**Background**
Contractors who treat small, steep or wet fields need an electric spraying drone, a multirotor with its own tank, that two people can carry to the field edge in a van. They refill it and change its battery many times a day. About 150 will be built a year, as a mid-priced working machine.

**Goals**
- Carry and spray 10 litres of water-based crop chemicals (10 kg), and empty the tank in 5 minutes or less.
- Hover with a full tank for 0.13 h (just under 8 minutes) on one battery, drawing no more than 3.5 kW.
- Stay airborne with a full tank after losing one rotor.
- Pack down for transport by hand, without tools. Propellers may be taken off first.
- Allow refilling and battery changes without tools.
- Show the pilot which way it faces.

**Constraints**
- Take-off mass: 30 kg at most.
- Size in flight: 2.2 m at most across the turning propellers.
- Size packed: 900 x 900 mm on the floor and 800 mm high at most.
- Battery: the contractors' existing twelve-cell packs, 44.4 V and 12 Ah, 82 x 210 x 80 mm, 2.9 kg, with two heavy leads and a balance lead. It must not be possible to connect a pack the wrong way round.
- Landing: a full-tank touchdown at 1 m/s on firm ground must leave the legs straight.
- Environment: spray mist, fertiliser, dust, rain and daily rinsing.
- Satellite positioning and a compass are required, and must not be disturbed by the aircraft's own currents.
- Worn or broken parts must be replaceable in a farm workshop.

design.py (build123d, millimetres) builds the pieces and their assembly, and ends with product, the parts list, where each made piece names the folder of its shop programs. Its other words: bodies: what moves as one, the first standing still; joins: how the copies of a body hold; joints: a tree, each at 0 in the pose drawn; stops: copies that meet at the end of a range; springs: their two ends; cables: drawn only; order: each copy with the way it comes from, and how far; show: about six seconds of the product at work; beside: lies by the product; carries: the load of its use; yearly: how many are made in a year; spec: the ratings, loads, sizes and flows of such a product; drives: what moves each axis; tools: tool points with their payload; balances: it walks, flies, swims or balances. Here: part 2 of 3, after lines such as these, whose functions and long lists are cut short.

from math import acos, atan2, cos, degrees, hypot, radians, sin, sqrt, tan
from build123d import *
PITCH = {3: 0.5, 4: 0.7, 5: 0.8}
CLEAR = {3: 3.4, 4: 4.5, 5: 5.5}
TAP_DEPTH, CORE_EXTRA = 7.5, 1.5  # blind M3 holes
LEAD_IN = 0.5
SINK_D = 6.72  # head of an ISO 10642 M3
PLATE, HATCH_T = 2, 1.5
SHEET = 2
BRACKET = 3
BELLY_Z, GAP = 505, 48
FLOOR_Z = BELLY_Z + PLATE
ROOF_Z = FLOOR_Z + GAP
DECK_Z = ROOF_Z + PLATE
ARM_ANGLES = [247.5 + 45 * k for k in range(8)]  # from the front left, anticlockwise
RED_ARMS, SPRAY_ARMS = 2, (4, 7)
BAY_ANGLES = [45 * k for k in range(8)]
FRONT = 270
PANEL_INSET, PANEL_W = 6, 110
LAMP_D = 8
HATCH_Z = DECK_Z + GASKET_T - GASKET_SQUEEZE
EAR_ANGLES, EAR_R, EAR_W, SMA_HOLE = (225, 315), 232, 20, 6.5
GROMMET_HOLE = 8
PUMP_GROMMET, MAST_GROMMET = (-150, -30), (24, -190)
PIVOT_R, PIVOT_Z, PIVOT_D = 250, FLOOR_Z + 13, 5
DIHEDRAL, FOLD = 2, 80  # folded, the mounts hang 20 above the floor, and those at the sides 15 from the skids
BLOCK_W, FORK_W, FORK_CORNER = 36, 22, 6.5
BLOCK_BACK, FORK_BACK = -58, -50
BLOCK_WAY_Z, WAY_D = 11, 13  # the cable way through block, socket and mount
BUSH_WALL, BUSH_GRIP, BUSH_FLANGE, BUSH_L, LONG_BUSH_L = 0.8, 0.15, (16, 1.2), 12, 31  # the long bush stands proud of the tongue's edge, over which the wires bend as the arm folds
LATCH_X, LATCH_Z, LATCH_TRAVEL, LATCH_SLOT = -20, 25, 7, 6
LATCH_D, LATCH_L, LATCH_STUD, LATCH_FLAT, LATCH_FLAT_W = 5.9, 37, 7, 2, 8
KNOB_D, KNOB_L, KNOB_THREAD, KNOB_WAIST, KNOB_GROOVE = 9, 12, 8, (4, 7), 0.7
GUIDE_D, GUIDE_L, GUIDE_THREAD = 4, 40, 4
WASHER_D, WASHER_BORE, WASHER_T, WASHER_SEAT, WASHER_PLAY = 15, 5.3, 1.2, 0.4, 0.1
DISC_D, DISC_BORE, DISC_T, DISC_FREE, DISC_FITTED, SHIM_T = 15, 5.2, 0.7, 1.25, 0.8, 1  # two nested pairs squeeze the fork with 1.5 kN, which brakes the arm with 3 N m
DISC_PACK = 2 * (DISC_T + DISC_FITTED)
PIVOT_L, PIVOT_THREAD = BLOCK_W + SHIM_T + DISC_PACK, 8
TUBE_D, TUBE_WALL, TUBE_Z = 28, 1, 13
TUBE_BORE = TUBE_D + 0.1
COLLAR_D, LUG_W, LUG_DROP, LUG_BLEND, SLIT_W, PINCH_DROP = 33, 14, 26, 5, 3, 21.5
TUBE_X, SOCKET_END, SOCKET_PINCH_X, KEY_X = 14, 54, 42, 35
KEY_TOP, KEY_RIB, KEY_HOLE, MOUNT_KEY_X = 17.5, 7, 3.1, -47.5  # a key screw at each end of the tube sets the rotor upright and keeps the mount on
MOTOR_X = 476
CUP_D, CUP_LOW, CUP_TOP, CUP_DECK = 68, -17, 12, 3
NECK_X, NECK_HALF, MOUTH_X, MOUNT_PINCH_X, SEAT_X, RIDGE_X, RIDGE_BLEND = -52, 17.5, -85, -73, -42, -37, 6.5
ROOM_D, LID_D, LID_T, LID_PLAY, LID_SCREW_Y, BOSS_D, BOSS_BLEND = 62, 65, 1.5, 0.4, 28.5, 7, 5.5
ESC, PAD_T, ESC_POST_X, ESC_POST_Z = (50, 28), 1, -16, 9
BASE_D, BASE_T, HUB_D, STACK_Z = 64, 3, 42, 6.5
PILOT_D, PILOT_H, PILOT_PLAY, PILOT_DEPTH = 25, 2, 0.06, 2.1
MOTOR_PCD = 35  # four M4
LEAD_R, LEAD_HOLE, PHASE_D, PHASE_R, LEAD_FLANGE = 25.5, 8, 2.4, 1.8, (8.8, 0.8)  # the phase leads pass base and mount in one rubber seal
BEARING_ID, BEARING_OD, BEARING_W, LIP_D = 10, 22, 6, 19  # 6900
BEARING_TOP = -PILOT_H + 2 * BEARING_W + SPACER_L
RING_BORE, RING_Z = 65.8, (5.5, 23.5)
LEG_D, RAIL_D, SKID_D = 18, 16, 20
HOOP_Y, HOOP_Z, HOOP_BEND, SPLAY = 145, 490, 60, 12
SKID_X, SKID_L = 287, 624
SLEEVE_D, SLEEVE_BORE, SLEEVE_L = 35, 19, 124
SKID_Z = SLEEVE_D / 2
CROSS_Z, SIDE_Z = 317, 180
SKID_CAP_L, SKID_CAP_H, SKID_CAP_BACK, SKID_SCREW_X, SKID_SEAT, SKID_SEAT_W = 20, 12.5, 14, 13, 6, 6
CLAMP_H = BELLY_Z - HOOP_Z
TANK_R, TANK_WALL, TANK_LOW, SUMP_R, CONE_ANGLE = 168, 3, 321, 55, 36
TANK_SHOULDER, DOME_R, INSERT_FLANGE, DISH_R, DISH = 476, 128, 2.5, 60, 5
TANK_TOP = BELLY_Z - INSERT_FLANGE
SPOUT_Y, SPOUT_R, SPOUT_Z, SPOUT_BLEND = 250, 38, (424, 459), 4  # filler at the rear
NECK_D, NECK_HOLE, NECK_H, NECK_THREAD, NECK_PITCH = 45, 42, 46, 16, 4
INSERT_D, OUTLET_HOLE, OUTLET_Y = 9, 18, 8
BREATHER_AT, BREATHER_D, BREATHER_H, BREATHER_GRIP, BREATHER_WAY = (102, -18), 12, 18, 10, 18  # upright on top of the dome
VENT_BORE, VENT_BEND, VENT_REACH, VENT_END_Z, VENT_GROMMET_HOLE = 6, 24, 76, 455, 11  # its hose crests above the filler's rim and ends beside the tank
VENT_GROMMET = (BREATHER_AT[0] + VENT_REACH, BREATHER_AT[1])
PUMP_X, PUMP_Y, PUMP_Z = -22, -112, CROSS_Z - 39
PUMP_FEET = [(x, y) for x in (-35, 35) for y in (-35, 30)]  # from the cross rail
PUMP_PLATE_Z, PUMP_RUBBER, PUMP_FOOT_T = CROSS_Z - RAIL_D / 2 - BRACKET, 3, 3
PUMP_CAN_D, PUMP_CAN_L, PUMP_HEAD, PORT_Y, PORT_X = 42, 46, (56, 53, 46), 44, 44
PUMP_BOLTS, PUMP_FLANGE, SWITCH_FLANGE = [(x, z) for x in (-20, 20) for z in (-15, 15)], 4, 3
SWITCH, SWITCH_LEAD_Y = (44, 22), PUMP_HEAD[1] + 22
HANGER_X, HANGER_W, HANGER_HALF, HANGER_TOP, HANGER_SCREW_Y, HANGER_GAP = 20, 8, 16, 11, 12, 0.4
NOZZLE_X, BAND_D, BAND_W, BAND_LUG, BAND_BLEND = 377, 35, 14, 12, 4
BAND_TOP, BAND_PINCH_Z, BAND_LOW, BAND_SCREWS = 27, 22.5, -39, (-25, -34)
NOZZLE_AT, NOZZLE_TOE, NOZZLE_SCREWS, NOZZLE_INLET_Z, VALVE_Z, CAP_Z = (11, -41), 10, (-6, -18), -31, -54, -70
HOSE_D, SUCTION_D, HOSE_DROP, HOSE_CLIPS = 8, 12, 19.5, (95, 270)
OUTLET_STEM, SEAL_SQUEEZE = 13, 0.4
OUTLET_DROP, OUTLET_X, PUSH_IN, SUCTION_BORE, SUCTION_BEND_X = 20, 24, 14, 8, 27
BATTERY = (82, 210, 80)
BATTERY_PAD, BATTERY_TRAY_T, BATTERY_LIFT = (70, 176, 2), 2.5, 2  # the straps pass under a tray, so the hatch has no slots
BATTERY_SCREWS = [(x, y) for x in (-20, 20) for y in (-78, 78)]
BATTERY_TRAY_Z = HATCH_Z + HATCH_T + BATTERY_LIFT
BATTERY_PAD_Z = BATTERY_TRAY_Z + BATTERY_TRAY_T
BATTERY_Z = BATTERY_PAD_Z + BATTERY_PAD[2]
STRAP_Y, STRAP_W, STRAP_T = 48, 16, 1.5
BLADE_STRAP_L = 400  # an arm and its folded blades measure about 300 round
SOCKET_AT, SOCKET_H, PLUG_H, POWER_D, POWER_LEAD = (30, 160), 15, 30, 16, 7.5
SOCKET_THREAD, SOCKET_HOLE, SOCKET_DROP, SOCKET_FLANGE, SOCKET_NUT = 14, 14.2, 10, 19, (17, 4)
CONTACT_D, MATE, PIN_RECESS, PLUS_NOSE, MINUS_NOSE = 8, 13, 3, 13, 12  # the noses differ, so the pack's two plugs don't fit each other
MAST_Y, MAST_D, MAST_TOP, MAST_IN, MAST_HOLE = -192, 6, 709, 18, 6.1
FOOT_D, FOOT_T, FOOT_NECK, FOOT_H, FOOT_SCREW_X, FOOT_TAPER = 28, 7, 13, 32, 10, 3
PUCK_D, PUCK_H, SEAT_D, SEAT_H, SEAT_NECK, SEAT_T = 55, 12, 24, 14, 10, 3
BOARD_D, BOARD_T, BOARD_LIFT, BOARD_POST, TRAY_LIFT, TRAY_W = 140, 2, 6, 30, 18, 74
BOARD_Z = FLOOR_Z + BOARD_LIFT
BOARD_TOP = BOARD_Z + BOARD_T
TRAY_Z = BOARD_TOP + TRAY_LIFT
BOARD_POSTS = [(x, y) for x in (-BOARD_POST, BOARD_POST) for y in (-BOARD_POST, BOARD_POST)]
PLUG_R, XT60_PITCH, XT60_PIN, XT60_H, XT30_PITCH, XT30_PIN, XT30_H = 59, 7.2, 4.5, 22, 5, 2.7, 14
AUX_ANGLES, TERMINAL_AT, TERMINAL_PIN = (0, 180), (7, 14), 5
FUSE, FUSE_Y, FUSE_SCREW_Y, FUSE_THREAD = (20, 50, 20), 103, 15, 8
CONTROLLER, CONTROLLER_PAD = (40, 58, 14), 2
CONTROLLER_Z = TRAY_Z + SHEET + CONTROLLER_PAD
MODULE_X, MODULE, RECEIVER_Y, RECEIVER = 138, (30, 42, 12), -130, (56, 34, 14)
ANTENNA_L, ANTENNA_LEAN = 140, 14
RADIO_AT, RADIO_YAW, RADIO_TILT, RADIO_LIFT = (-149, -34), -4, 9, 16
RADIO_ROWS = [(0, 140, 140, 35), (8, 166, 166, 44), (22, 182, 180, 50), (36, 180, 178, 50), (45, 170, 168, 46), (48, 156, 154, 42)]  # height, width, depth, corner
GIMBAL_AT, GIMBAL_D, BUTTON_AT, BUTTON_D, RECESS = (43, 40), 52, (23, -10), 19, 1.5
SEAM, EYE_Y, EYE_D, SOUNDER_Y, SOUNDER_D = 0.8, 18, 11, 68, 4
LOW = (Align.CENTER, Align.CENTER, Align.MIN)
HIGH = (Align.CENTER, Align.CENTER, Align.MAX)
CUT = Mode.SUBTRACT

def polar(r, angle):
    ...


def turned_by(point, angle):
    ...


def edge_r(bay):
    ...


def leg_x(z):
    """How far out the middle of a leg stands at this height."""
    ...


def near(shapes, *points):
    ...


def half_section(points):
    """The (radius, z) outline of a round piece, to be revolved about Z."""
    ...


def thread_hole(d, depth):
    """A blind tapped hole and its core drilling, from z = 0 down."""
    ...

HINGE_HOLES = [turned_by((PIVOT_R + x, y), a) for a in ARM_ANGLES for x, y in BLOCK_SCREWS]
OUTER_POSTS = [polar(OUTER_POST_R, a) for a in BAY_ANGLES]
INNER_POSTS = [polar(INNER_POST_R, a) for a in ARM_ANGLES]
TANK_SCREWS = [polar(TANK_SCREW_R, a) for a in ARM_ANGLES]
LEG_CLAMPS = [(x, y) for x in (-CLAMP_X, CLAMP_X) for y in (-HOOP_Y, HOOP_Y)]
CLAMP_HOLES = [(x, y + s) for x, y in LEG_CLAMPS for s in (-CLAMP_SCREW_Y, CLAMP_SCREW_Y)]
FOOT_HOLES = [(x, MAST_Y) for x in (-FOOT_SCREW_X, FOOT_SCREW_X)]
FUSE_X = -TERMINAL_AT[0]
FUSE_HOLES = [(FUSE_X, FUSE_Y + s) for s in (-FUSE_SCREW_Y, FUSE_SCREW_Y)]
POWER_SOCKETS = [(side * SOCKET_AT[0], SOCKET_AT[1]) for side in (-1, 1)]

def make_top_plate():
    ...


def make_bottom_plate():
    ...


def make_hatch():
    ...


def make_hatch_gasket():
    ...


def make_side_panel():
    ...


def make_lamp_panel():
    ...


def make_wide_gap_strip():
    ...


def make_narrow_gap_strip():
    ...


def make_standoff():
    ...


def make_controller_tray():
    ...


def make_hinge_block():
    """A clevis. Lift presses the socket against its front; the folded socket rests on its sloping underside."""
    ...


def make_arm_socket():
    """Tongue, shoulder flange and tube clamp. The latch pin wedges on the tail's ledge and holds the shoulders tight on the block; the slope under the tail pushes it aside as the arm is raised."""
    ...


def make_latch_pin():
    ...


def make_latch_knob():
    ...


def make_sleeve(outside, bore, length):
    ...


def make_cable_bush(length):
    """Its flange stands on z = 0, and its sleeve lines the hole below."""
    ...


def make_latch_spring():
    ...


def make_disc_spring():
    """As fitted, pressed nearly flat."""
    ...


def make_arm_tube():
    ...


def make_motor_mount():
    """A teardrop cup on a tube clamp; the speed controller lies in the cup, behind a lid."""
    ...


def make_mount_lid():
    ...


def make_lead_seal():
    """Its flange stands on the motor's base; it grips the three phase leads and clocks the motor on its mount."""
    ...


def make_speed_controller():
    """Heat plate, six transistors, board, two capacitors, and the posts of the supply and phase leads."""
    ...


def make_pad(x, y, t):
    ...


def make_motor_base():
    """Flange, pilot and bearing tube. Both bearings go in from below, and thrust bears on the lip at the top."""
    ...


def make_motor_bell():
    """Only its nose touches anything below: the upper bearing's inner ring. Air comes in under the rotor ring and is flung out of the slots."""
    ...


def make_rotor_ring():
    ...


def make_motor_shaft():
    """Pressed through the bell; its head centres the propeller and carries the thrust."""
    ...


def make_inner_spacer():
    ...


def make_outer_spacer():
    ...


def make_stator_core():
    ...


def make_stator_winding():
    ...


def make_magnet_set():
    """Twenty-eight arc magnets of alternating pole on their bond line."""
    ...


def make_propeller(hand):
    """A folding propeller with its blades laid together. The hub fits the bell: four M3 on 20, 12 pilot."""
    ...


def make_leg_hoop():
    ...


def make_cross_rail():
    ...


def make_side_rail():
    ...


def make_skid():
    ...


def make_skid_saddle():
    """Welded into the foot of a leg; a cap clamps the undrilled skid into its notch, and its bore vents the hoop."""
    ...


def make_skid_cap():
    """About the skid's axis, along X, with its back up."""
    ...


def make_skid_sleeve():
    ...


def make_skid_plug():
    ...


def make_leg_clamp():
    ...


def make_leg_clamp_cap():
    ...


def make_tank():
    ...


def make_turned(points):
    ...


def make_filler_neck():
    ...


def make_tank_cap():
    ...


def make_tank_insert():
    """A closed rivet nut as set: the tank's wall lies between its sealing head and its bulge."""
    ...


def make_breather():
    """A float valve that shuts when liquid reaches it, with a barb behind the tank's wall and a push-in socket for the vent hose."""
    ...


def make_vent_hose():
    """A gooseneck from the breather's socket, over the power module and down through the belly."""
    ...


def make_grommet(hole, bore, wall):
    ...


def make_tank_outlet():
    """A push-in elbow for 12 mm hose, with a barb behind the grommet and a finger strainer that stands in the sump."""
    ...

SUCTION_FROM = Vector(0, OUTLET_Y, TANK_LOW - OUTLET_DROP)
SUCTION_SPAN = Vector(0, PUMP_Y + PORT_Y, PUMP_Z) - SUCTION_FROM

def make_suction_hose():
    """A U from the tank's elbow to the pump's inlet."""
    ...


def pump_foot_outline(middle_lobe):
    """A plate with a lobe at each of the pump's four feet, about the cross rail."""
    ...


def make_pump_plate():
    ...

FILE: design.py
def make_pump_saddle():
    """A U-strap; its screws draw the pump plate tight against the cross rail."""
    low = HANGER_GAP - RAIL_D / 2
    with BuildPart() as saddle:
        with BuildSketch(Plane.YZ) as side:
            with Locations((0, low)):
                Rectangle(2 * HANGER_HALF, HANGER_TOP - low, align=(Align.CENTER, Align.MIN))
            fillet(side.vertices().group_by(Axis.Y)[-1], 9)
            with Locations((0, -RAIL_D / 2)):
                SlotCenterToCenter(RAIL_D, RAIL_D, rotation=90, mode=CUT)
        extrude(amount=HANGER_W / 2, both=True)
        with Locations(*[Pos(0, y, low) * Rot(180, 0, 0) for y in (-HANGER_SCREW_Y, HANGER_SCREW_Y)]):
            add(thread_hole(3, TAP_DEPTH), mode=CUT)
    return saddle.part


PUMP_FOOT_Z = PUMP_PLATE_Z - PUMP_RUBBER - PUMP_FOOT_T - PUMP_Z


def pump_flange(y, hole):
    with BuildSketch(Plane.XZ.offset(-y)) as flange:
        RectangleRounded(PUMP_HEAD[0], PUMP_HEAD[2], 10)
        with Locations(*PUMP_BOLTS):
            Circle(hole / 2, mode=CUT)
    return flange.sketch


def make_pump_motor():
    """The pump's can and foot, about the shaft where it enters the head."""
    with BuildPart() as motor:
        with BuildSketch(Plane.XZ):
            Circle(PUMP_CAN_D / 2)
        extrude(amount=PUMP_CAN_L)
        fillet(motor.edges().filter_by(GeomType.CIRCLE).sort_by(Axis.Y)[0], 5)
        extrude(pump_flange(0, 3), PUMP_FLANGE)
        with BuildSketch(Plane.XY.offset(PUMP_FOOT_Z)):
            with Locations((0, -HOOP_Y - PUMP_Y)):
                add(pump_foot_outline(False))
                with Locations(*PUMP_FEET):
                    Circle(CLEAR[4] / 2, mode=CUT)
            Rectangle(PUMP_HEAD[0] + 1, 20, align=(Align.CENTER, Align.MIN), mode=CUT)
        extrude(amount=PUMP_FOOT_T)
        with Locations((0, -PUMP_CAN_L / 2, PUMP_FOOT_Z)):
            Box(16, PUMP_CAN_L - 14, 3, align=HIGH)
        with BuildSketch(Plane.XZ.offset(5)):
            Circle(15.5)
        extrude(amount=PUMP_CAN_L - 12, mode=CUT)
        with BuildSketch(Plane.XZ):
            Circle(2.53)
        extrude(amount=PUMP_CAN_L - 2, mode=CUT)
    return motor.part


def make_pump_rotor():
    """Armature, shaft and the eccentric that works the diaphragm."""
    with BuildPart() as rotor:
        with BuildSketch(Plane.XZ.offset(-18)):
            Circle(2.5)
        extrude(amount=PUMP_CAN_L + 15.5)
        with BuildSketch(Plane.XZ.offset(5.2)):
            Circle(15)
            with PolarLocations(13, 5):
                Rectangle(8, 2.5, mode=CUT)
        extrude(amount=PUMP_CAN_L - 12.4)
        with BuildSketch(Plane.XZ.offset(-16)):
            with Locations((1.5, 0)):
                Circle(8)
        extrude(amount=10)
    return rotor.part


def make_pump_head():
    """Crank chamber, diaphragm wall, valve chamber and two push-in ports."""
    _, length, h = PUMP_HEAD
    with BuildPart() as head:
        extrude(pump_flange(0, CLEAR[3]), -length)
        with BuildSketch(Plane.XZ):
            with GridLocations(12, h, 3, 2):
                Rectangle(4, 3)
        extrude(amount=-length, mode=CUT)
        with Locations((0, PORT_Y, 0)):
            Cylinder(8.5, 2 * PORT_X, rotation=(0, 90, 0))
            Cylinder(HOSE_D / 2, 2 * PORT_X, rotation=(0, 90, 0), mode=CUT)
        with Locations((PORT_X, PORT_Y, 0)):
            Cylinder(SUCTION_D / 2, 2 * PUSH_IN, rotation=(0, 90, 0), mode=CUT)
        with BuildSketch(Plane.XZ):
            Circle(17)
        extrude(amount=-24, mode=CUT)
        with BuildSketch(Plane.XZ.offset(-27)):
            Circle(17)
        extrude(amount=27 - length, mode=CUT)
    return head.part


def make_pump_switch():
    with BuildPart() as switch:
        extrude(pump_flange(PUMP_HEAD[1], CLEAR[3]), -SWITCH_FLANGE)
        with BuildSketch(Plane.XZ.offset(-PUMP_HEAD[1])):
            RectangleRounded(*SWITCH, 4)
            Circle(18)
        extrude(amount=-28)
    return switch.part


def make_hose_tee():
    """A push-in tee for 8 mm hose; its stem sits in the pump's outlet."""
    with BuildPart() as tee:
        for plane, d, length, mode in ((Plane.YZ, HOSE_D, 14, Mode.ADD), (Plane.YZ, 14, -34, Mode.ADD), (Plane((-14, 0, 0), z_dir=(0, 1, 0)), 13, 20, Mode.ADD),
                                       (Plane.YZ.offset(14), 5, -48, CUT), (Plane((-14, 0, 0), z_dir=(0, 1, 0)), 4.5, 20, CUT)):
            with BuildSketch(plane):
                Circle(d / 2)
            extrude(amount=length, mode=mode)
    return tee.part


def make_nozzle_clamp():
    root = sqrt((BAND_D / 2) ** 2 - (BAND_LUG / 2) ** 2)
    with BuildPart() as clamp:
        with BuildSketch(Plane.YZ) as side:
            Circle(BAND_D / 2)
            with Locations((0, BAND_LOW)):
                Rectangle(BAND_LUG, BAND_TOP - BAND_LOW, align=(Align.CENTER, Align.MIN))
            fillet(near(side.vertices(), *[(y, z) for y in (-BAND_LUG / 2, BAND_LUG / 2) for z in (-root, root)]), BAND_BLEND)
            Circle(TUBE_BORE / 2, mode=CUT)
            Rectangle(SLIT_W, BAND_TOP, align=(Align.CENTER, Align.MIN), mode=CUT)
        extrude(amount=BAND_W / 2, both=True)
        with Locations(*[Pos(0, 0, z) * Rot(90, 0, 0) for z in (*BAND_SCREWS, BAND_PINCH_Z)]):
            Hole(3 / 2, BAND_LUG / 2)
        with Locations(Pos(0, BAND_LUG / 2, BAND_PINCH_Z) * Rot(90, 0, 0)):
            Hole(CLEAR[3] / 2, BAND_LUG / 2)
    return clamp.part


def on_nozzle(x, z):
    """A point of the nozzle, seen from the middle of the tube."""
    dx, dz = turned_by((x, z), NOZZLE_TOE)
    return NOZZLE_AT[0] + dx, NOZZLE_AT[1] + dz


def make_nozzle_hanger():
    top, end = BAND_SCREWS[0] + 5.5, NOZZLE_SCREWS[1] - 6
    with BuildPart() as hanger:
        with BuildSketch() as outline:
            Polygon((-11, top), on_nozzle(-14, end), on_nozzle(14, end), (11, top), align=None)
            fillet(outline.vertices(), 4)
        extrude(amount=BRACKET)
        with Locations(*[(0, z) for z in BAND_SCREWS], *[on_nozzle(0, z) for z in NOZZLE_SCREWS]):
            Hole(CLEAR[3] / 2)
    return hanger.part


def make_nozzle_body():
    """Mounting block, hose inlet, stem and anti-drip valve."""
    with BuildPart() as body:
        Box(20, BAND_LUG, 24, align=HIGH)
        with Locations((0, 0, -24)):
            Cylinder(8, -24 - CAP_Z + 10, align=HIGH)
        for z, d, start, end in ((NOZZLE_INLET_Z, 13, 0, 24), (VALVE_Z, 14, 0, 14), (VALVE_Z, 26, 14, 30), (VALVE_Z, 18, 30, 38)):
            with BuildSketch(Plane.YZ.offset(-start)):
                with Locations((0, z)):
                    Circle(d / 2)
            extrude(amount=start - end)
        with BuildSketch(Plane.YZ):
            with Locations((0, NOZZLE_INLET_Z), (0, VALVE_Z)):
                Circle(2.5)
        extrude(amount=-24, mode=CUT)
        with Locations((0, 0, -27)):
            Cylinder(3, -CAP_Z, align=HIGH, mode=CUT)
        with Locations(*[Pos(0, 0, z) * Rot(90, 0, 0) for z in NOZZLE_SCREWS]):
            Hole(3 / 2)
    return body.part


def make_nozzle_cap():
    """A winged bayonet cap with its flat-fan tip."""
    with BuildPart() as cap:
        revolve(half_section([(8, 0), (11.5, 0), (11.5, -20), (8, -25), (6, -25), (6, -33), (4, -36), (0.8, -36), (0.8, -32), (3, -29), (3, -10), (8, -10)]), Axis.Z)
        with Locations((0, 0, -2)):
            with PolarLocations(13, 2):
                Box(7, 3, 18, align=HIGH)
        with Locations((0, 0, -36)):
            Box(14, 1, 4, mode=CUT)
    return cap.part


def make_hose_clip():
    with BuildPart() as clip:
        with BuildSketch(Plane.YZ):
            for mode, wall in ((Mode.ADD, 1.2), (CUT, 0)):
                Circle(TUBE_D / 2 + wall, mode=mode)
                with Locations((0, -HOSE_DROP)):
                    Circle(HOSE_D / 2 + 0.3 + wall, mode=mode)
        extrude(amount=2.5, both=True)
    return clip.part


# ================================================================ electrics
ARM_PLUG_PINS = [turned_by((PLUG_R, s * XT60_PITCH / 2), a) for a in ARM_ANGLES for s in (-1, 1)]
AUX_PLUG_PINS = [turned_by((PLUG_R, s * XT30_PITCH / 2), a) for a in AUX_ANGLES for s in (-1, 1)]
TERMINALS = [(side * TERMINAL_AT[0], TERMINAL_AT[1]) for side in (-1, 1)]


def make_power_board():
    with BuildPart() as board:
        Cylinder(BOARD_D / 2, BOARD_T, align=LOW)
        for d, places in ((3.2, BOARD_POSTS), (XT60_PIN, ARM_PLUG_PINS), (XT30_PIN, AUX_PLUG_PINS), (TERMINAL_PIN, TERMINALS)):
            with Locations(*places):
                Hole(d / 2)
    return board.part


def make_plug(width, length, height, pitch, pin):
    """A mated pair of the XT series; two cut corners key it."""
    with BuildPart() as plug:
        with BuildSketch() as outline:
            Rectangle(width, length)
            chamfer(outline.vertices().group_by(Axis.Y)[0], width / 4)
        extrude(amount=height)
        with GridLocations(0, pitch, 1, 2):
            Cylinder(pin / 2 - 0.1, BOARD_T + 1, align=HIGH)
    return plug.part


def make_main_terminal():
    with BuildPart() as terminal:
        Box(10, 14, 11, align=LOW)
        Cylinder(TERMINAL_PIN / 2 - 0.1, BOARD_T + 1, align=HIGH)
    return terminal.part


def make_case(x, y, z, corner=4):
    with BuildPart() as case:
        with BuildSketch():
            RectangleRounded(x, y, corner)
        extrude(amount=z)
        fillet(case.faces().sort_by(Axis.Z)[-1].edges(), min(corner / 2, 3))
    return case.part


def make_main_fuse():
    with BuildPart() as fuse:
        add(make_case(*FUSE))
        with Locations(*[Pos(0, y, 0) * Rot(180, 0, 0) for y in (-FUSE_SCREW_Y, FUSE_SCREW_Y)]):
            add(thread_hole(3, FUSE_THREAD), mode=CUT)
    return fuse.part


def make_battery():
    with BuildPart() as battery:
        Box(*BATTERY, align=LOW)
        fillet(battery.edges(), 4)
    return battery.part


def make_battery_tray():
    with BuildPart() as tray:
        with BuildSketch():
            RectangleRounded(BATTERY[0], BATTERY_PAD[1], 6)
        extrude(amount=BATTERY_TRAY_T)
        with Locations(*[(x, y, BATTERY_TRAY_T) for x, y in BATTERY_SCREWS]):
            CounterSinkHole(CLEAR[3] / 2, SINK_D / 2, counter_sink_angle=90)
    return tray.part


def make_battery_pad():
    return make_pad(*BATTERY_PAD)


def make_battery_strap():
    height = BATTERY_Z + BATTERY[2] - BATTERY_TRAY_Z
    with BuildPart() as strap:
        with BuildSketch(Plane.XZ) as loop:
            Rectangle(BATTERY[0], height, align=(Align.CENTER, Align.MIN))
            fillet(loop.vertices().group_by(Axis.Y)[-1], 4)
            inside = loop.face()
            offset(amount=STRAP_T)
            add(inside, mode=CUT)
        extrude(amount=STRAP_W / 2, both=True)
    return strap.part


def mating_face(nose, pin, up):
    """From the axis outward, between z = 0 and MATE below: a pin sunk in its shroud, or the insulated sleeve that enters it; it looks up or down."""
    r, n, rim = CONTACT_D / 2, nose / 2, POWER_D / 2
    if pin:
        face = [(0, -PIN_RECESS), (r - 1, -PIN_RECESS), (r, -PIN_RECESS - 1), (r, -MATE), (n, -MATE), (n, -LEAD_IN), (n + LEAD_IN, 0), (rim, 0)]
    else:
        face = [(0, 1 - PIN_RECESS), (r, 1 - PIN_RECESS), (r, -MATE), (n - LEAD_IN, -MATE), (n, LEAD_IN - MATE), (n, 0), (rim, 0)]
    return face if pin == up else [(x, -MATE - z) for x, z in face]


def make_power_socket(nose, pin):
    """Plus has the pin and minus the sleeve, so neither takes the other's plug."""
    r, flange, collar = SOCKET_THREAD / 2, SOCKET_FLANGE / 2, SOCKET_H - MATE
    face = [(x, z + SOCKET_H) for x, z in mating_face(nose, pin, True)]
    return make_turned([*face, *[(POWER_D / 2, collar)] * pin, (flange, collar), (flange, 0), (r, 0), (r, -SOCKET_DROP), (0, -SOCKET_DROP)])


def make_power_plug(nose, pin):
    r = POWER_D / 2
    ribs = [p for z in (10, 14, 18) for p in ((r, z), (r - 0.7, z + 1), (r, z + 2))]
    return make_turned([*mating_face(nose, pin, False), *ribs, (r, 24), (5, PLUG_H), (0, PLUG_H)])


def make_status_lamp():
    with BuildPart() as lamp:
        Box(24, 24, 8, align=HIGH)
        revolve(half_section([(0, 0), (LAMP_D / 2 - 0.1, 0), (LAMP_D / 2 - 0.1, SHEET + 0.5), (2, SHEET + 1.5), (0, SHEET + 1.8)]), Axis.Z)
    return lamp.part


def make_mast_foot():
    r, neck, bore = FOOT_D / 2, FOOT_NECK / 2, MAST_HOLE / 2
    with BuildPart() as foot:
        revolve(half_section([(0, 0), (r, 0), (r, FOOT_T - 1), (r - 1, FOOT_T), (neck + FOOT_TAPER / 2, FOOT_T), (neck, FOOT_H - 1), (neck - 1, FOOT_H), (bore, FOOT_H), (bore, FOOT_H - MAST_IN), (0, FOOT_H - MAST_IN)]), Axis.Z)
        with GridLocations(2 * FOOT_SCREW_X, 0, 2, 1):
            Hole(3 / 2)
    return foot.part


MAST_Z = DECK_Z + FOOT_H - MAST_IN


def make_mast():
    with BuildPart() as mast:
        Cylinder(MAST_D / 2, MAST_TOP - MAST_Z, align=LOW)
    return mast.part


def make_mast_seat():
    bore = MAST_HOLE / 2
    return make_turned([(bore, 0), (bore, SEAT_T - SEAT_H), (SEAT_NECK / 2, SEAT_T - SEAT_H), (SEAT_NECK / 2, 0), (SEAT_D / 2, 0), (SEAT_D / 2, SEAT_T), (0, SEAT_T), (0, 0)])


def make_satellite_puck():
    with BuildPart() as puck:
        Cylinder(PUCK_D / 2, PUCK_H, align=LOW)
        fillet(puck.faces().sort_by(Axis.Z)[-1].edges(), 6)
        fillet(puck.faces().sort_by(Axis.Z)[0].edges(), 2)
    return puck.part


def make_antenna():
    """A whip on an SMA knuckle, turned in toward the tank."""
    with BuildPart() as antenna:
        Cylinder(SMA_HOLE / 2 - 0.1, PLATE + 6, align=LOW)
        Cylinder(6, 12, align=HIGH)
        with Locations((0, 0, -12)):
            Sphere(6.5)
        with Locations(Pos(0, 0, -12) * Rot(0, ANTENNA_LEAN, 0)):
            Cone(7, 5.8, ANTENNA_L, align=HIGH)
        fillet(antenna.faces().filter_by(GeomType.PLANE).sort_by(Axis.Z)[0].edges(), 3)
    return antenna.part


RADIO_FRAME = Pos(0, 0, RADIO_LIFT) * Rot(RADIO_TILT, 0, 0)
RADIO_FACE = RADIO_FRAME * Pos(0, 0, RADIO_ROWS[-1][0] - RECESS)
GIMBALS = [RADIO_FACE * Pos(side * GIMBAL_AT[0], GIMBAL_AT[1]) for side in (-1, 1)]
BUTTONS = [RADIO_FACE * Pos(side * BUTTON_AT[0], BUTTON_AT[1]) for side in (-1, 1)]


def make_transmitter():
    with BuildPart() as radio:
        for z, *size in RADIO_ROWS:
            with BuildSketch(Plane(RADIO_FRAME).offset(z)):
                RectangleRounded(*size)
        loft()
        seam_z, width, depth, corner = RADIO_ROWS[2]
        with BuildSketch(Plane(RADIO_FRAME).offset(seam_z)):  # the seam between its two shells
            RectangleRounded(width + 4, depth + 4, corner)
            RectangleRounded(width - 2 * SEAM, depth - 2 * SEAM, corner - SEAM, mode=CUT)
        extrude(amount=SEAM, mode=CUT)
        with BuildSketch():
            with Locations((7, 5)):
                RectangleRounded(44, 110, 12)
        extrude(amount=RADIO_LIFT + 16)
        with BuildSketch(Plane(Pos(0, 76, 58) * Rot(-9, 2, 0))):
            with GridLocations(82, 0, 2, 1):
                SlotOverall(13, 8)
        extrude(amount=152)
        fillet([e for face in radio.faces().sort_by(Axis.Z)[-2:] for e in face.edges()], 3)
        for d, places in ((GIMBAL_D, GIMBALS), (BUTTON_D, BUTTONS)):
            with Locations(*places):
                Cylinder(d / 2, 2 * RECESS, align=LOW, mode=CUT)
        with Locations(RADIO_FACE * Pos(0, SOUNDER_Y)):
            Cylinder(SOUNDER_D / 2, 2 * RECESS, align=LOW, mode=CUT)
        with Locations(RADIO_FACE * Pos(0, EYE_Y, RECESS + 1) * Rot(0, 90, 0)):  # the neck strap's eye
            Torus(EYE_D / 2 - 1.2, 1.2)
    return radio.part


def make_gimbal():
    r = GIMBAL_D / 2
    return make_turned([(0, 0), (r, 0), (r, RECESS + 0.5), (r - 2, RECESS + 0.5), (12, 0.8), (6, 4), (2, 4), (2, 14), (4, 15), (4, 24), (0, 25)])


def make_button():
    return make_turned([(0, 0), (BUTTON_D / 2, 0), (BUTTON_D / 2, RECESS + 0.5), (BUTTON_D / 2 - 1, RECESS + 1), (0, RECESS + 1)])


# ================================================================ standard parts
def make_cap_screw(d, length):
    head = {3: 5.5, 4: 7}[d]
    with BuildPart() as screw:
        revolve(half_section([(0, -length), (d * 0.38, -length), (d / 2, d * 0.12 - length), (d / 2, 0), (head / 2, 0), (head / 2, d * 0.9), (head * 0.45, d), (0, d)]), Axis.Z)
        with BuildSketch(Plane.XY.offset(d)):
            RegularPolygon({3: 2.5, 4: 3}[d] / 2, 6, major_radius=False)
        extrude(amount=-0.55 * d, mode=CUT)
    return screw.part


def make_button_screw(d, length):
    r, h = 0.95 * d, 0.55 * d
    with BuildPart() as screw:
        revolve(half_section([(0, -length), (d * 0.38, -length), (d / 2, d * 0.12 - length), (d / 2, 0), (r, 0), (r, 0.15 * h), (0.9 * r, 0.4 * h), (0.44 * r, h), (0, h)]), Axis.Z)
        with BuildSketch(Plane.XY.offset(h)):
            RegularPolygon((d + 1) / 4, 6, major_radius=False)
        extrude(amount=-0.6 * h, mode=CUT)
    return screw.part


def make_sunk_screw(d, length):
    with BuildPart() as screw:
        revolve(half_section([(0, -length), (d * 0.4, -length), (d / 2, d * 0.1 - length), (d / 2, (d - SINK_D) / 2), (SINK_D / 2, 0), (0, 0)]), Axis.Z)
        with BuildSketch():
            RegularPolygon((d + 1) / 4, 6, major_radius=False)
        extrude(amount=-0.4 * d, mode=CUT)
    return screw.part


def make_shoulder_screw(d, shoulder, thread_length):
    """The thread is one size under the shoulder, whose end has a lead-in."""
    r, small, head, h, tip = d / 2 - 0.02, (d - 1) / 2, d - 0.5, d - 1, -shoulder - thread_length
    with BuildPart() as screw:
        revolve(half_section([(0, h), (head, h), (head, 0), (r, 0), (r, 0.2 - shoulder), (r - 0.2, -shoulder), (small, -shoulder), (small, tip + LEAD_IN), (small - LEAD_IN, tip), (0, tip)]), Axis.Z)
        with BuildSketch(Plane.XY.offset(h)):
            RegularPolygon(d / 4, 6, major_radius=False)
        extrude(amount=-d / 2, mode=CUT)
    return screw.part


def make_nut(bore, flats, height, collar=0):
    with BuildPart() as nut:
        with BuildSketch():
            RegularPolygon(flats / 2, 6, major_radius=False)
        extrude(amount=height)
        if collar:
            with Locations((0, 0, height)):
                Cone(0.47 * flats, 0.4 * flats, collar, align=LOW)
        Hole(bore / 2)
    return nut.part


# ================================================================ places
ARMS = range(1, 9)
HINGES = [Rot(0, 0, a) * Pos(PIVOT_R, 0, PIVOT_Z) for a in ARM_ANGLES]
SOCKETS = [h * Rot(0, -DIHEDRAL, 0) for h in HINGES]
TUBES = [s * Pos(0, 0, TUBE_Z) for s in SOCKETS]
MOUNTS = [t * Pos(MOTOR_X, 0, 0) for t in TUBES]
MOTORS = [m * Pos(0, 0, CUP_TOP) for m in MOUNTS]
LIDS = [m * Pos(0, 0, CUP_LOW) for m in MOUNTS]
CONTROLLERS = [m * Pos(0, 0, LID_T + PAD_T) for m in LIDS]
BANDS = [TUBES[n - 1] * Pos(NOZZLE_X, 0, 0) for n in SPRAY_ARMS]
NOZZLES = [b * Pos(NOZZLE_AT[0], 0, NOZZLE_AT[1]) * Rot(0, -NOZZLE_TOE, 0) for b in BANDS]
PANELS = {a: Rot(0, 0, a) * Pos(edge_r(a) - PANEL_INSET - SHEET / 2, 0, FLOOR_Z + GAP / 2) * Plane.YZ.location for a in BAY_ANGLES}
SKIDS = [Pos(side * SKID_X, 0, SKID_Z) * Rot(0, -side * SPLAY, 0) for side in (-1, 1)]
PUMP = Pos(PUMP_X, PUMP_Y, PUMP_Z)
PUMP_PLATE = Pos(PUMP_X, -HOOP_Y, PUMP_PLATE_Z)
RADIO = Pos(*RADIO_AT, DECK_Z) * Rot(0, 0, RADIO_YAW)
BALANCE_PLUG = Pos(-24, -138, DECK_Z) * Rot(0, 0, 30)
PROP_ROWS = [[Pos(x, 520 + 108 * k, 0) for k in range(4)] for x in (-160, 115)]
WORLD, DOWN, TO_X, TO_Y, FROM_Y = Location(), Rot(180, 0, 0), Rot(0, 90, 0), Rot(-90, 0, 0), Rot(90, 0, 0)
GAP_STRIPS = {a: [Rot(0, 0, a + turn) * Pos(0, 0, FLOOR_Z + GAP / 2) * flip for turn, flip in ((-22.5, WORLD), (22.5, DOWN))] for a in BAY_ANGLES}

if __name__ == "__main__":
    block, socket, mount, lid, panel = make_hinge_block(), make_arm_socket(), make_motor_mount(), make_mount_lid(), make_side_panel()
    standoff, pin, knob, spring, tube = make_standoff(), make_latch_pin(), make_latch_knob(), make_latch_spring(), make_arm_tube()
    base, bell, ring, shaft, inner_spacer, outer_spacer = make_motor_base(), make_motor_bell(), make_rotor_ring(), make_motor_shaft(), make_inner_spacer(), make_outer_spacer()
    core, winding, magnets, esc, thermal_pad = make_stator_core(), make_stator_winding(), make_magnet_set(), make_speed_controller(), make_pad(*ESC, PAD_T)
    inner_ring, outer_ring, end_washer = make_sleeve(13.8, BEARING_ID, BEARING_W), make_sleeve(BEARING_OD, 14.4, BEARING_W), make_sleeve(12, 4.3, 1)
    hoop, side_rail, skid, saddle, sleeve, skid_plug = make_leg_hoop(), make_side_rail(), make_skid(), make_skid_saddle(), make_skid_sleeve(), make_skid_plug()
    leg_clamp, leg_cap, pump_saddle, insert = make_leg_clamp(), make_leg_clamp_cap(), make_pump_saddle(), make_tank_insert()
    band, hanger, nozzle, nozzle_cap, hose_clip = make_nozzle_clamp(), make_nozzle_hanger(), make_nozzle_body(), make_nozzle_cap(), make_hose_clip()
    xt60, xt30, terminal = make_plug(8, 15.5, XT60_H, XT60_PITCH, XT60_PIN), make_plug(5.2, 10.2, XT30_H, XT30_PITCH, XT30_PIN), make_main_terminal()
    strap, antenna, module, socket_nut = make_battery_strap(), make_antenna(), make_case(*MODULE), make_nut(SOCKET_THREAD, *SOCKET_NUT)
    gimbal, button, grommet, rubber = make_gimbal(), make_button(), make_grommet(GROMMET_HOLE, 5.5, PLATE), make_sleeve(11, CLEAR[4], PUMP_RUBBER)
    pivot, washer, shim, disc_spring = make_shoulder_screw(PIVOT_D, PIVOT_L, PIVOT_THREAD), make_sleeve(WASHER_D, WASHER_BORE, WASHER_T), make_sleeve(10, WASHER_BORE, SHIM_T), make_disc_spring()
    lock_nut, small_lock_nut, sma_nut = make_nut(4, 7, 3.2, 1.8), make_nut(3, 5.5, 2.4, 1.6), make_nut(SMA_HOLE - 0.2, 8, 2)
    board_spacer, tray_post = make_nut(3, 5.5, BOARD_LIFT), make_nut(3, 5.5, TRAY_LIFT)
    left_prop, right_prop = make_propeller(-1), make_propeller(1)
    wide_strip, narrow_strip, blade_strap = make_wide_gap_strip(), make_narrow_gap_strip(), make_pad(STRAP_W, BLADE_STRAP_L, STRAP_T)
    m3 = {length: make_button_screw(3, length) for length in (5, 6, 8, 10, 20)}
    m4 = {length: make_button_screw(4, length) for length in (8, 16, 20)}
    tank_screw, pinch_screw, band_screw, guide_screw = make_button_screw(5, 12), make_cap_screw(4, LUG_W), make_cap_screw(3, 12), make_shoulder_screw(GUIDE_D, GUIDE_L, GUIDE_THREAD)
    head_screw, bush, long_bush = make_cap_screw(3, 60), make_cable_bush(BUSH_L), make_cable_bush(LONG_BUSH_L)
    skid_cap, lead_seal, battery_spacer, sunk_screw = make_skid_cap(), make_lead_seal(), make_sleeve(8, 3.2, BATTERY_LIFT), make_sunk_screw(3, 12)
    disc_places = [Pos(0, 0, DISC_PACK / 2) * way * Pos(0, 0, z - DISC_PACK / 2) for way, heights in ((WORLD, (0, DISC_T)), (DOWN, (DISC_T, 0))) for z in heights]
    bearing_seats = [m * Pos(0, 0, z) for m in MOTORS for z in (-PILOT_H, BEARING_TOP - BEARING_W)]

    assembly = Compound(children=[
        Pos(0, 0, BELLY_Z) * make_bottom_plate(),  # Bottom plate-1
        Pos(0, 0, ROOF_Z) * make_top_plate(),  # Top plate-1
        Pos(0, 0, DECK_Z) * make_hatch_gasket(),  # Hatch gasket-1
        Pos(0, 0, HATCH_Z) * make_hatch(),  # Hatch-1
        *[PANELS[a] * panel for a in BAY_ANGLES if a != FRONT],  # Side panel
        PANELS[FRONT] * make_lamp_panel(),  # Lamp panel-1
        *[place * wide_strip for a in BAY_ANGLES if a % 180 != 0 for place in GAP_STRIPS[a]],  # Wide gap strip
        *[place * narrow_strip for a in BAY_ANGLES if a % 180 == 0 for place in GAP_STRIPS[a]],  # Narrow gap strip
        *[Pos(x, y, FLOOR_Z) * standoff for x, y in OUTER_POSTS + INNER_POSTS],  # Standoff
        *[Pos(x, y, BELLY_Z) * DOWN * m3[8] for x, y in HINGE_HOLES + OUTER_POSTS + INNER_POSTS],  # Belly screw
        *[Pos(x, y, DECK_Z) * m3[8] for x, y in HINGE_HOLES + OUTER_POSTS],  # Deck screw
        *[Pos(x, y, HATCH_Z + HATCH_T) * m3[10] for x, y in INNER_POSTS],  # Hatch screw

        *[h * block for h in HINGES[:RED_ARMS]],  # Red hinge block
        *[h * block for h in HINGES[RED_ARMS:]],  # Dark hinge block
        *[h * Pos(0, PIVOT_L - BLOCK_W / 2, 0) * TO_Y * pivot for h in HINGES],  # Pivot screw
        *[h * Pos(0, BLOCK_W / 2, 0) * TO_Y * shim for h in HINGES],  # Pivot shim
        *[h * Pos(0, BLOCK_W / 2 + SHIM_T, 0) * TO_Y * place * disc_spring for h in HINGES for place in disc_places],  # Disc spring
        *[h * Pos(0, -BLOCK_W / 2, 0) * FROM_Y * lock_nut for h in HINGES],  # Pivot nut
        *[h * Pos(0, y, 0) * TO_Y * washer for h in HINGES for y in (-FORK_W / 2, FORK_W / 2 - WASHER_T)],  # Pivot washer
        *[h * Pos(LATCH_X, 0, LATCH_Z) * TO_Y * pin for h in HINGES],  # Latch pin
        *[h * Pos(LATCH_X, 0, LATCH_Z) * way * Pos(0, 0, LATCH_L / 2) * knob for h in HINGES for way in (TO_Y, FROM_Y)],  # Latch knob
        *[h * Pos(FORK_BACK, 0, LATCH_Z) * TO_X * spring for h in HINGES],  # Latch spring
        *[h * Pos(LATCH_X - LATCH_FLAT - GUIDE_L, 0, LATCH_Z) * TO_X * DOWN * guide_screw for h in HINGES],  # Spring guide screw
        *[h * Pos(BLOCK_BACK, 0, BLOCK_WAY_Z) * TO_X * DOWN * bush for h in HINGES],  # Block bush

        *[s * socket for s in SOCKETS[:RED_ARMS]],  # Red arm socket
        *[s * socket for s in SOCKETS[RED_ARMS:]],  # Dark arm socket
        *[t * Pos(TUBE_X, 0, 0) * tube for t in TUBES],  # Arm tube
        *[t * place * m3[5] for t in TUBES for place in (Pos(KEY_X, 0, KEY_TOP), Pos(MOTOR_X + MOUNT_KEY_X, 0, CUP_LOW) * DOWN)],  # Key screw
        *[t * Pos(TUBE_X, 0, 0) * TO_X * long_bush for t in TUBES],  # Socket bush
        *[m * Pos(SEAT_X, 0, 0) * TO_X * DOWN * bush for m in MOUNTS],  # Mount bush
        *[t * Pos(x, LUG_W / 2, -PINCH_DROP) * TO_Y * pinch_screw for t in TUBES for x in (SOCKET_PINCH_X, MOTOR_X + MOUNT_PINCH_X)],  # Pinch screw
        *[m * mount for m in MOUNTS[:RED_ARMS]],  # Red motor mount
        *[m * mount for m in MOUNTS[RED_ARMS:]],  # Dark motor mount
        *[m * lid for m in LIDS[:RED_ARMS]],  # Red mount lid
        *[m * lid for m in LIDS[RED_ARMS:]],  # Dark mount lid
        *[m * Pos(0, y, 0) * DOWN * m3[6] for m in LIDS for y in (-LID_SCREW_Y, LID_SCREW_Y)],  # Lid screw
        *[m * Pos(0, 0, LID_T) * thermal_pad for m in LIDS],  # Thermal pad
        *[m * esc for m in CONTROLLERS],  # Speed controller

        *[m * base for m in MOTORS],  # Motor base
        *[m * Pos(LEAD_R, 0, BASE_T) * lead_seal for m in MOTORS],  # Lead seal
        *[m * Pos(*polar(MOTOR_PCD / 2, a), -CUP_DECK) * DOWN * m4[8] for m in MOTORS for a in range(45, 360, 90)],  # Motor screw
        *[m * Pos(0, 0, STACK_Z) * core for m in MOTORS],  # Stator core
        *[m * Pos(0, 0, STACK_Z) * winding for m in MOTORS],  # Stator winding
        *[seat * outer_ring for seat in bearing_seats],  # Bearing outer ring
        *[seat * inner_ring for seat in bearing_seats],  # Bearing inner ring
        *[m * Pos(0, 0, BEARING_W - PILOT_H) * outer_spacer for m in MOTORS],  # Outer spacer
        *[m * Pos(0, 0, BEARING_W - PILOT_H) * inner_spacer for m in MOTORS],  # Inner spacer
        *[m * bell for m in MOTORS],  # Motor bell
        *[m * Pos(0, 0, RING_Z[0]) * ring for m in MOTORS],  # Rotor ring
        *[m * Pos(0, 0, STACK_Z) * magnets for m in MOTORS],  # Magnet set
        *[m * shaft for m in MOTORS],  # Motor shaft
        *[m * Pos(0, 0, -PILOT_H - 1) * end_washer for m in MOTORS],  # End washer

        *[m * Pos(0, 0, -PILOT_H - 1) * DOWN * m4[8] for m in MOTORS],  # End screw
        *[place * left_prop for place in PROP_ROWS[0]],  # Left-hand propeller
        *[place * right_prop for place in PROP_ROWS[1]],  # Right-hand propeller
        *[Pos(385 + 24 * k, 682, 0) * blade_strap for k in range(8)],  # Blade strap

        *[Pos(0, y, 0) * hoop for y in (-HOOP_Y, HOOP_Y)],  # Leg hoop
        Pos(0, -HOOP_Y, CROSS_Z) * make_cross_rail(),  # Cross rail-1
        *[Pos(side * leg_x(SIDE_Z), 0, SIDE_Z) * Rot(0, -side * SPLAY, 0) * Rot(0, 0, 90) * side_rail for side in (-1, 1)],  # Side rail
        *[s * Pos(0, y, 0) * saddle for y in (-HOOP_Y, HOOP_Y) for s in SKIDS],  # Skid saddle
        *[s * skid for s in SKIDS],  # Skid
        *[s * Pos(0, y, 0) * Rot(0, 0, 90) * DOWN * skid_cap for y in (-HOOP_Y, HOOP_Y) for s in SKIDS],  # Skid cap
        *[s * Pos(x, y, -SKID_SEAT) * DOWN * band_screw for y in (-HOOP_Y, HOOP_Y) for s in SKIDS for x in (-SKID_SCREW_X, SKID_SCREW_X)],  # Skid screw
        *[s * Pos(0, y, 0) * TO_Y * sleeve for s in SKIDS for y in (-SKID_L / 2, -SLEEVE_L / 2, SKID_L / 2 - SLEEVE_L)],  # Skid sleeve
        *[s * way * Pos(0, 0, SKID_L / 2) * skid_plug for s in SKIDS for way in (FROM_Y, TO_Y)],  # Skid plug
        *[Pos(x, y, HOOP_Z) * leg_clamp for x, y in LEG_CLAMPS],  # Leg clamp
        *[Pos(x, y, HOOP_Z) * DOWN * leg_cap for x, y in LEG_CLAMPS],  # Leg clamp cap
        *[Pos(x, y, FLOOR_Z) * m4[8] for x, y in CLAMP_HOLES],  # Leg clamp screw
        *[Pos(x, y, HOOP_Z - CLAMP_H) * DOWN * m4[20] for x, y in CLAMP_HOLES],  # Leg screw

        make_tank(),  # Tank-1
        Pos(0, SPOUT_Y, SPOUT_Z[1]) * make_filler_neck(),  # Filler neck-1
        Pos(0, SPOUT_Y, SPOUT_Z[1] + NECK_H) * make_tank_cap(),  # Tank cap-1
        *[Pos(x, y, TANK_TOP) * insert for x, y in TANK_SCREWS],  # Tank insert
        *[Pos(x, y, FLOOR_Z) * tank_screw for x, y in TANK_SCREWS],  # Tank screw
        Pos(*BREATHER_AT, TANK_TOP) * make_breather(),  # Breather-1
        Pos(*BREATHER_AT, 0) * make_vent_hose(),  # Vent hose-1
        Pos(*VENT_GROMMET, FLOOR_Z) * DOWN * make_grommet(VENT_GROMMET_HOLE, HOSE_D - SEAL_SQUEEZE, PLATE),  # Vent grommet-1
        Pos(0, OUTLET_Y, TANK_LOW) * make_grommet(OUTLET_HOLE, OUTLET_STEM - 2 * SEAL_SQUEEZE, TANK_WALL),  # Outlet grommet-1
        Pos(0, OUTLET_Y, TANK_LOW) * make_tank_outlet(),  # Tank outlet-1
        PUMP_PLATE * make_pump_plate(),  # Pump plate-1
        *[Pos(PUMP_X + x, -HOOP_Y, CROSS_Z) * pump_saddle for x in (-HANGER_X, HANGER_X)],  # Pump saddle
        *[PUMP_PLATE * Pos(x, y, 0) * DOWN * m3[8] for x in (-HANGER_X, HANGER_X) for y in (-HANGER_SCREW_Y, HANGER_SCREW_Y)],  # Saddle screw
        *[PUMP_PLATE * Pos(x, y, -PUMP_RUBBER) * rubber for x, y in PUMP_FEET],  # Rubber mount
        *[PUMP_PLATE * Pos(x, y, -PUMP_RUBBER - PUMP_FOOT_T) * DOWN * m4[16] for x, y in PUMP_FEET],  # Pump screw
        *[PUMP_PLATE * Pos(x, y, BRACKET) * lock_nut for x, y in PUMP_FEET],  # Pump nut
        PUMP * make_pump_motor(),  # Pump motor-1
        PUMP * make_pump_rotor(),  # Pump rotor-1
        PUMP * make_pump_head(),  # Pump head-1
        PUMP * make_pump_switch(),  # Pump pressure switch-1
        *[PUMP * Pos(x, PUMP_HEAD[1] + SWITCH_FLANGE, z) * TO_Y * head_screw for x, z in PUMP_BOLTS],  # Pump head screw
        PUMP * Pos(-PORT_X, PORT_Y, 0) * make_hose_tee(),  # Hose tee-1
        Plane(SUCTION_FROM, (1, 0, 0), Vector(1, 0, 0).cross(SUCTION_SPAN)).location * make_suction_hose(),  # Suction hose-1
        *[b * band for b in BANDS],  # Nozzle clamp
        *[b * Pos(0, BAND_LUG / 2, BAND_PINCH_Z) * TO_Y * band_screw for b in BANDS],  # Nozzle clamp screw
        *[b * Pos(0, BAND_LUG / 2 + BRACKET, 0) * FROM_Y * hanger for b in BANDS],  # Nozzle hanger
        *[p * Pos(0, BAND_LUG / 2 + BRACKET, z) * TO_Y * m3[10] for b, n in zip(BANDS, NOZZLES) for p, holes in ((b, BAND_SCREWS), (n, NOZZLE_SCREWS)) for z in holes],  # Hanger screw
        *[n * nozzle for n in NOZZLES],  # Nozzle body
        *[n * Pos(0, 0, CAP_Z) * nozzle_cap for n in NOZZLES],  # Nozzle cap
        *[TUBES[n - 1] * Pos(x, 0, 0) * hose_clip for n in SPRAY_ARMS for x in HOSE_CLIPS],  # Hose clip

        Pos(0, 0, BOARD_Z) * make_power_board(),  # Power board-1
        *[Rot(0, 0, a) * Pos(PLUG_R, 0, BOARD_TOP) * xt60 for a in ARM_ANGLES],  # Arm plug
        *[Rot(0, 0, a) * Pos(PLUG_R, 0, BOARD_TOP) * xt30 for a in AUX_ANGLES],  # Auxiliary plug
        *[Pos(x, y, BOARD_TOP) * terminal for x, y in TERMINALS],  # Main terminal
        Pos(FUSE_X, FUSE_Y, FLOOR_Z) * make_main_fuse(),  # Main fuse-1
        *[Pos(x, y, BELLY_Z) * DOWN * m3[8] for x, y in FUSE_HOLES],  # Fuse screw
        *[Pos(x, y, FLOOR_Z) * board_spacer for x, y in BOARD_POSTS],  # Board spacer
        *[Pos(x, y, BELLY_Z) * DOWN * m3[20] for x, y in BOARD_POSTS],  # Board screw
        *[Pos(x, y, BOARD_TOP) * tray_post for x, y in BOARD_POSTS],  # Tray post
        Pos(0, 0, TRAY_Z) * make_controller_tray(),  # Controller tray-1
        *[Pos(x, y, TRAY_Z + SHEET) * m3[8] for x, y in BOARD_POSTS],  # Tray screw
        Pos(0, 0, TRAY_Z + SHEET) * make_pad(*CONTROLLER[:2], CONTROLLER_PAD),  # Controller pad-1
        Pos(0, 0, CONTROLLER_Z) * make_case(*CONTROLLER),  # Flight controller-1
        Pos(MODULE_X, 0, FLOOR_Z) * module,  # Power module-1
        Pos(-MODULE_X, 0, FLOOR_Z) * module,  # Pump controller-1
        Pos(0, RECEIVER_Y, FLOOR_Z) * make_case(*RECEIVER),  # Receiver-1
        PANELS[FRONT] * make_status_lamp(),  # Status lamp-1
        *[Pos(*polar(EAR_R, a), BELLY_Z) * Rot(0, 0, turn) * antenna for a, turn in zip(EAR_ANGLES, (180, 0))],  # Antenna
        *[Pos(*polar(EAR_R, a), FLOOR_Z) * sma_nut for a in EAR_ANGLES],  # Antenna nut
        *[place * grommet for place in (Pos(*PUMP_GROMMET, FLOOR_Z) * DOWN, Pos(*MAST_GROMMET, DECK_Z) * DOWN)],  # Cable grommet
        Pos(0, MAST_Y, DECK_Z) * make_mast_foot(),  # Mast foot-1
        *[Pos(x, y, ROOF_Z) * DOWN * m3[8] for x, y in FOOT_HOLES],  # Mast screw
        Pos(0, MAST_Y, MAST_Z) * make_mast(),  # Mast-1
        Pos(0, MAST_Y, MAST_TOP) * make_mast_seat(),  # Mast seat-1
        Pos(0, MAST_Y, MAST_TOP + SEAT_T) * make_satellite_puck(),  # Satellite puck-1
        *[Pos(x, y, HATCH_Z + HATCH_T) * battery_spacer for x, y in BATTERY_SCREWS],  # Battery spacer
        Pos(0, 0, BATTERY_TRAY_Z) * make_battery_tray(),  # Battery tray-1
        *[Pos(x, y, BATTERY_PAD_Z) * sunk_screw for x, y in BATTERY_SCREWS],  # Battery tray screw
        *[Pos(x, y, HATCH_Z) * DOWN * small_lock_nut for x, y in BATTERY_SCREWS],  # Battery tray nut
        Pos(0, 0, BATTERY_PAD_Z) * make_battery_pad(),  # Battery pad-1
        Pos(0, 0, BATTERY_Z) * make_battery(),  # Battery-1
        *[Pos(0, y, BATTERY_TRAY_Z) * strap for y in (-STRAP_Y, STRAP_Y)],  # Battery strap
        Pos(*POWER_SOCKETS[0], DECK_Z) * make_power_socket(PLUS_NOSE, pin=True),  # Plus socket-1
        Pos(*POWER_SOCKETS[1], DECK_Z) * make_power_socket(MINUS_NOSE, pin=False),  # Minus socket-1
        *[Pos(x, y, ROOF_Z) * DOWN * socket_nut for x, y in POWER_SOCKETS],  # Socket nut
        Pos(*POWER_SOCKETS[0], DECK_Z + SOCKET_H) * make_power_plug(PLUS_NOSE, pin=False),  # Plus plug-1
        Pos(*POWER_SOCKETS[1], DECK_Z + SOCKET_H) * make_power_plug(MINUS_NOSE, pin=True),  # Minus plug-1
        BALANCE_PLUG * make_case(26, 10, 6, 1),  # Balance plug-1
        RADIO * make_transmitter(),  # Transmitter-1
        *[RADIO * place * gimbal for place in GIMBALS],  # Transmitter gimbal
        *[RADIO * place * button for place in BUTTONS],  # Transmitter button
    ])


# ================================================================ the product
def at(place, x=0, y=0, z=0):
    return [round(v, 3) for v in (place * Pos(x, y, z)).position]


def way(place, x=0, y=0, z=0):
    return [round(v, 5) for v in ((place * Pos(x, y, z)).position - place.position).normalized()]


def copies(name, *numbers):
    return [f"{name}-{n}" for n in numbers]


def first(name, count):
    return copies(name, *range(1, count + 1))


def share(name, n, each):
    """The copies of a piece that belong to the n-th arm, skid or nozzle."""
    return copies(name, *range((n - 1) * each + 1, n * each + 1))


def painted(name, n):
    return f"Red {name}-{n}" if n <= RED_ARMS else f"Dark {name}-{n - RED_ARMS}"


def made(folder, material, finish, **more):
    return {"folder": folder, "material": material, "finish": finish, **more}


def bought(name, finish, material, grams, **more):
    return {"bought": name, "finish": finish, "material": material, "grams": grams, **more}


def thread(male, d, start, end, pitch=None):
    return {"male": male, "d": d, "pitch": pitch or PITCH[d], "from": list(start), "to": list(end)}


def screw(size, finish="stainless steel"):
    return {"bought": size, "finish": finish, "material": "stainless steel 304"}


ALU, LAMINATE = "aluminium 6061-T6", "phenolic laminate"
CARBON, RED, BLACK, GOLD, BRIGHT = "#3a3d42 plastic", "#c8323a anodised aluminium", "#2c2c2e anodised aluminium", "#e6c15a anodised aluminium", "polished aluminium"
STATOR = "wound stator 6215, 24 slots, 170 rpm/V, 44.4 V 31 A"
PUMP_UNIT = "DC motor 12 V 36 W of the diaphragm pump, with foot and eccentric"
NOZZLE_UNIT = "spray nozzle with anti-drip valve and flat-fan tip 110-03"
RADIO_UNIT = "radio transmitter 2.4 GHz"
VOLTS = 44.4
PIECES = {
    "Bottom plate": made("bottom_plate", ALU, "#26272a paint"),
    "Top plate": made("top_plate", ALU, "#3a3d42 paint"),
    "Hatch": made("hatch", ALU, "#3a3d42 paint"),
    "Hatch gasket": made("hatch_gasket", "rubber EPDM", "black rubber"),
    "Battery tray": made("battery_tray", LAMINATE, CARBON),
    "Side panel": made("side_panel", LAMINATE, "#26272a plastic"),
    "Lamp panel": made("lamp_panel", LAMINATE, "#26272a plastic"),
    "Wide gap strip": made("wide_gap_strip", "foam", "black foam"),
    "Narrow gap strip": made("narrow_gap_strip", "foam", "black foam"),
    "Controller tray": made("controller_tray", LAMINATE, CARBON),
    "Standoff": made("standoff", ALU, RED),
    "Red hinge block": made("hinge_block", ALU, RED),
    "Dark hinge block": made("hinge_block", ALU, BLACK),
    "Red arm socket": made("arm_socket", ALU, RED),
    "Dark arm socket": made("arm_socket", ALU, "#5c5e62 anodised aluminium"),
    "Latch pin": made("latch_pin", "stainless steel 420", "stainless steel", threads=[thread(True, 4, (0, 0, s * (LATCH_L / 2 + 1.5)), (0, 0, s * (LATCH_L / 2 + LATCH_STUD))) for s in (-1, 1)]),
    "Latch knob": made("latch_knob", ALU, RED, threads=[thread(False, 4, (0, 0, 0), (0, 0, KNOB_THREAD))]),
    "Latch spring": made("latch_spring", "stainless steel 304", "stainless steel"),
    "Arm tube": made("arm_tube", ALU, "#63676d paint"),
    "Red motor mount": made("motor_mount", ALU, RED),
    "Dark motor mount": made("motor_mount", ALU, BLACK),
    "Red mount lid": made("mount_lid", "aluminium 5052-H32", RED),
    "Dark mount lid": made("mount_lid", "aluminium 5052-H32", BLACK),
    "Motor base": made("motor_base", ALU, BLACK),
    "Motor bell": made("motor_bell", ALU, GOLD),
    "Rotor ring": made("rotor_ring", "mild steel S235", "#26241f paint"),
    "Motor shaft": made("motor_shaft", "stainless steel 420", "stainless steel"),
    "Inner spacer": made("inner_spacer", ALU, "aluminium"),
    "Outer spacer": made("outer_spacer", ALU, "aluminium"),
    "Leg hoop": made("leg_hoop", ALU, BRIGHT),
    "Cross rail": made("cross_rail", ALU, BRIGHT),
    "Side rail": made("side_rail", ALU, BRIGHT),
    "Skid": made("skid", ALU, BRIGHT),
    "Skid saddle": made("skid_saddle", ALU, BRIGHT),
    "Skid cap": made("skid_cap", ALU, "aluminium"),
    "Skid sleeve": made("skid_sleeve", "foam", "#2e2e30 foam"),
    "Leg clamp": made("leg_clamp", ALU, BLACK),
    "Leg clamp cap": made("leg_clamp_cap", ALU, BLACK),
    "Tank": made("tank", "HDPE", "#e8b416 plastic"),
    "Pump plate": made("pump_plate", ALU, BLACK),
    "Pump saddle": made("pump_saddle", ALU, BLACK),
    "Nozzle clamp": made("nozzle_clamp", ALU, BLACK),
    "Nozzle hanger": made("nozzle_hanger", ALU, BLACK),
    "Mast foot": made("mast_foot", ALU, RED),
    "Mast": made("mast", "aluminium 7075-T6", BLACK),
    "Mast seat": made("mast_seat", ALU, RED),
    "Battery pad": made("battery_pad", "foam", "black foam"),
    "Power board": made("power_board", "FR4", "green plastic"),

    "Stator core": bought(STATOR, "#6f7f62 paint", "electrical steel M270-35A", 138),
    "Stator winding": bought(STATOR, "copper", "copper", 62),
    "Magnet set": bought("rotor magnet set, 28 arc magnets N42SH", "nickel", "neodymium", 29),
    "Bearing outer ring": {"bought": "BEARING 6900"},
    "Bearing inner ring": {"bought": "BEARING 6900"},
    "End washer": bought("ISO7093 M4 large washer", "stainless steel", "stainless steel 304", 0.8),
    "Speed controller": bought("brushless speed controller 12S 40 A, coated, with bullet sockets", "#1f5a38 plastic", "FR4", 42),
    "Thermal pad": bought("adhesive thermal pad 50 x 28 x 1", "#8fb4d9 rubber", "silicone", 3),
    "Left-hand propeller": bought("folding propeller 21 x 7 inch, clockwise, with four M3 x 20 screws", "#232426 plastic", "PA6-GF30", 75),
    "Right-hand propeller": bought("folding propeller 21 x 7 inch, anticlockwise, with four M3 x 20 screws", "#232426 plastic", "PA6-GF30", 75),
    "Skid plug": bought("tube end plug 20 x 1.5", "black rubber", "rubber EPDM", 2),
    "Lead seal": bought("three-wire seal 8 x 6, for 2.4 mm leads", "black rubber", "silicone", 0.3),
    "Filler neck": bought("spin-weld filler neck 45 mm", "#e8b416 plastic", "HDPE", 26, threads=[thread(True, NECK_D, (0, 0, NECK_H - NECK_THREAD - NECK_PITCH), (0, 0, NECK_H), NECK_PITCH)]),
    "Tank cap": bought("screw cap 45 mm with liner", "white plastic", "PP", 14, threads=[thread(False, NECK_D, (0, 0, -NECK_THREAD), (0, 0, 0), NECK_PITCH)]),
    "Tank insert": bought("closed-end rivet nut M5 for plastics, with sealing head", "stainless steel", "stainless steel 304", 6, set=True, threads=[thread(False, 5, (0, 0, INSERT_FLANGE), (0, 0, -12))]),
    "Breather": bought("push-in float vent valve 12 mm, 6 mm bore, for 8 mm hose", "black rubber", "rubber EPDM", 4),
    "Vent hose": bought("polyurethane hose 8 x 6", "clear", "TPU", 5, tube=HOSE_D),
    "Vent grommet": bought("hose grommet 11 x 8", "black rubber", "rubber EPDM", 0.4),
    "Outlet grommet": bought("tank grommet 18 x 13", "black rubber", "rubber EPDM", 2),
    "Tank outlet": bought("tank elbow with strainer for 12 mm hose", "black plastic", "PP", 10),
    "Pump motor": bought(PUMP_UNIT, "#222224 paint", "steel DC01", 190, threads=[thread(False, 3, (x, 0, z), (x, -PUMP_FLANGE, z)) for x, z in PUMP_BOLTS]),
    "Pump rotor": bought(PUMP_UNIT, "steel", "steel C45", 110),
    "Pump head": bought("diaphragm pump head, 2.5 L/min at 3 bar, EPDM valves", "#a9ada4 plastic", "PA6-GF30", 120),
    "Pump pressure switch": bought("pump end cover with pressure cut-out, 5 bar", "black plastic", "PA6-GF30", 30),
    "Rubber mount": bought("rubber mount washer 11 x 4.5 x 3", "black rubber", "rubber NR", 0.3),
    "Suction hose": bought("polyurethane hose 12 x 8", "clear", "TPU", 12, tube=SUCTION_D),
    "Hose tee": bought("push-in stem tee 8 mm", "#b9bcb8 plastic", "acetal (POM)", 8),
    "Nozzle body": bought(NOZZLE_UNIT, "black plastic", "PA6-GF30", 34, threads=[thread(False, 3, (0, BAND_LUG / 2, z), (0, -BAND_LUG / 2, z)) for z in NOZZLE_SCREWS]),
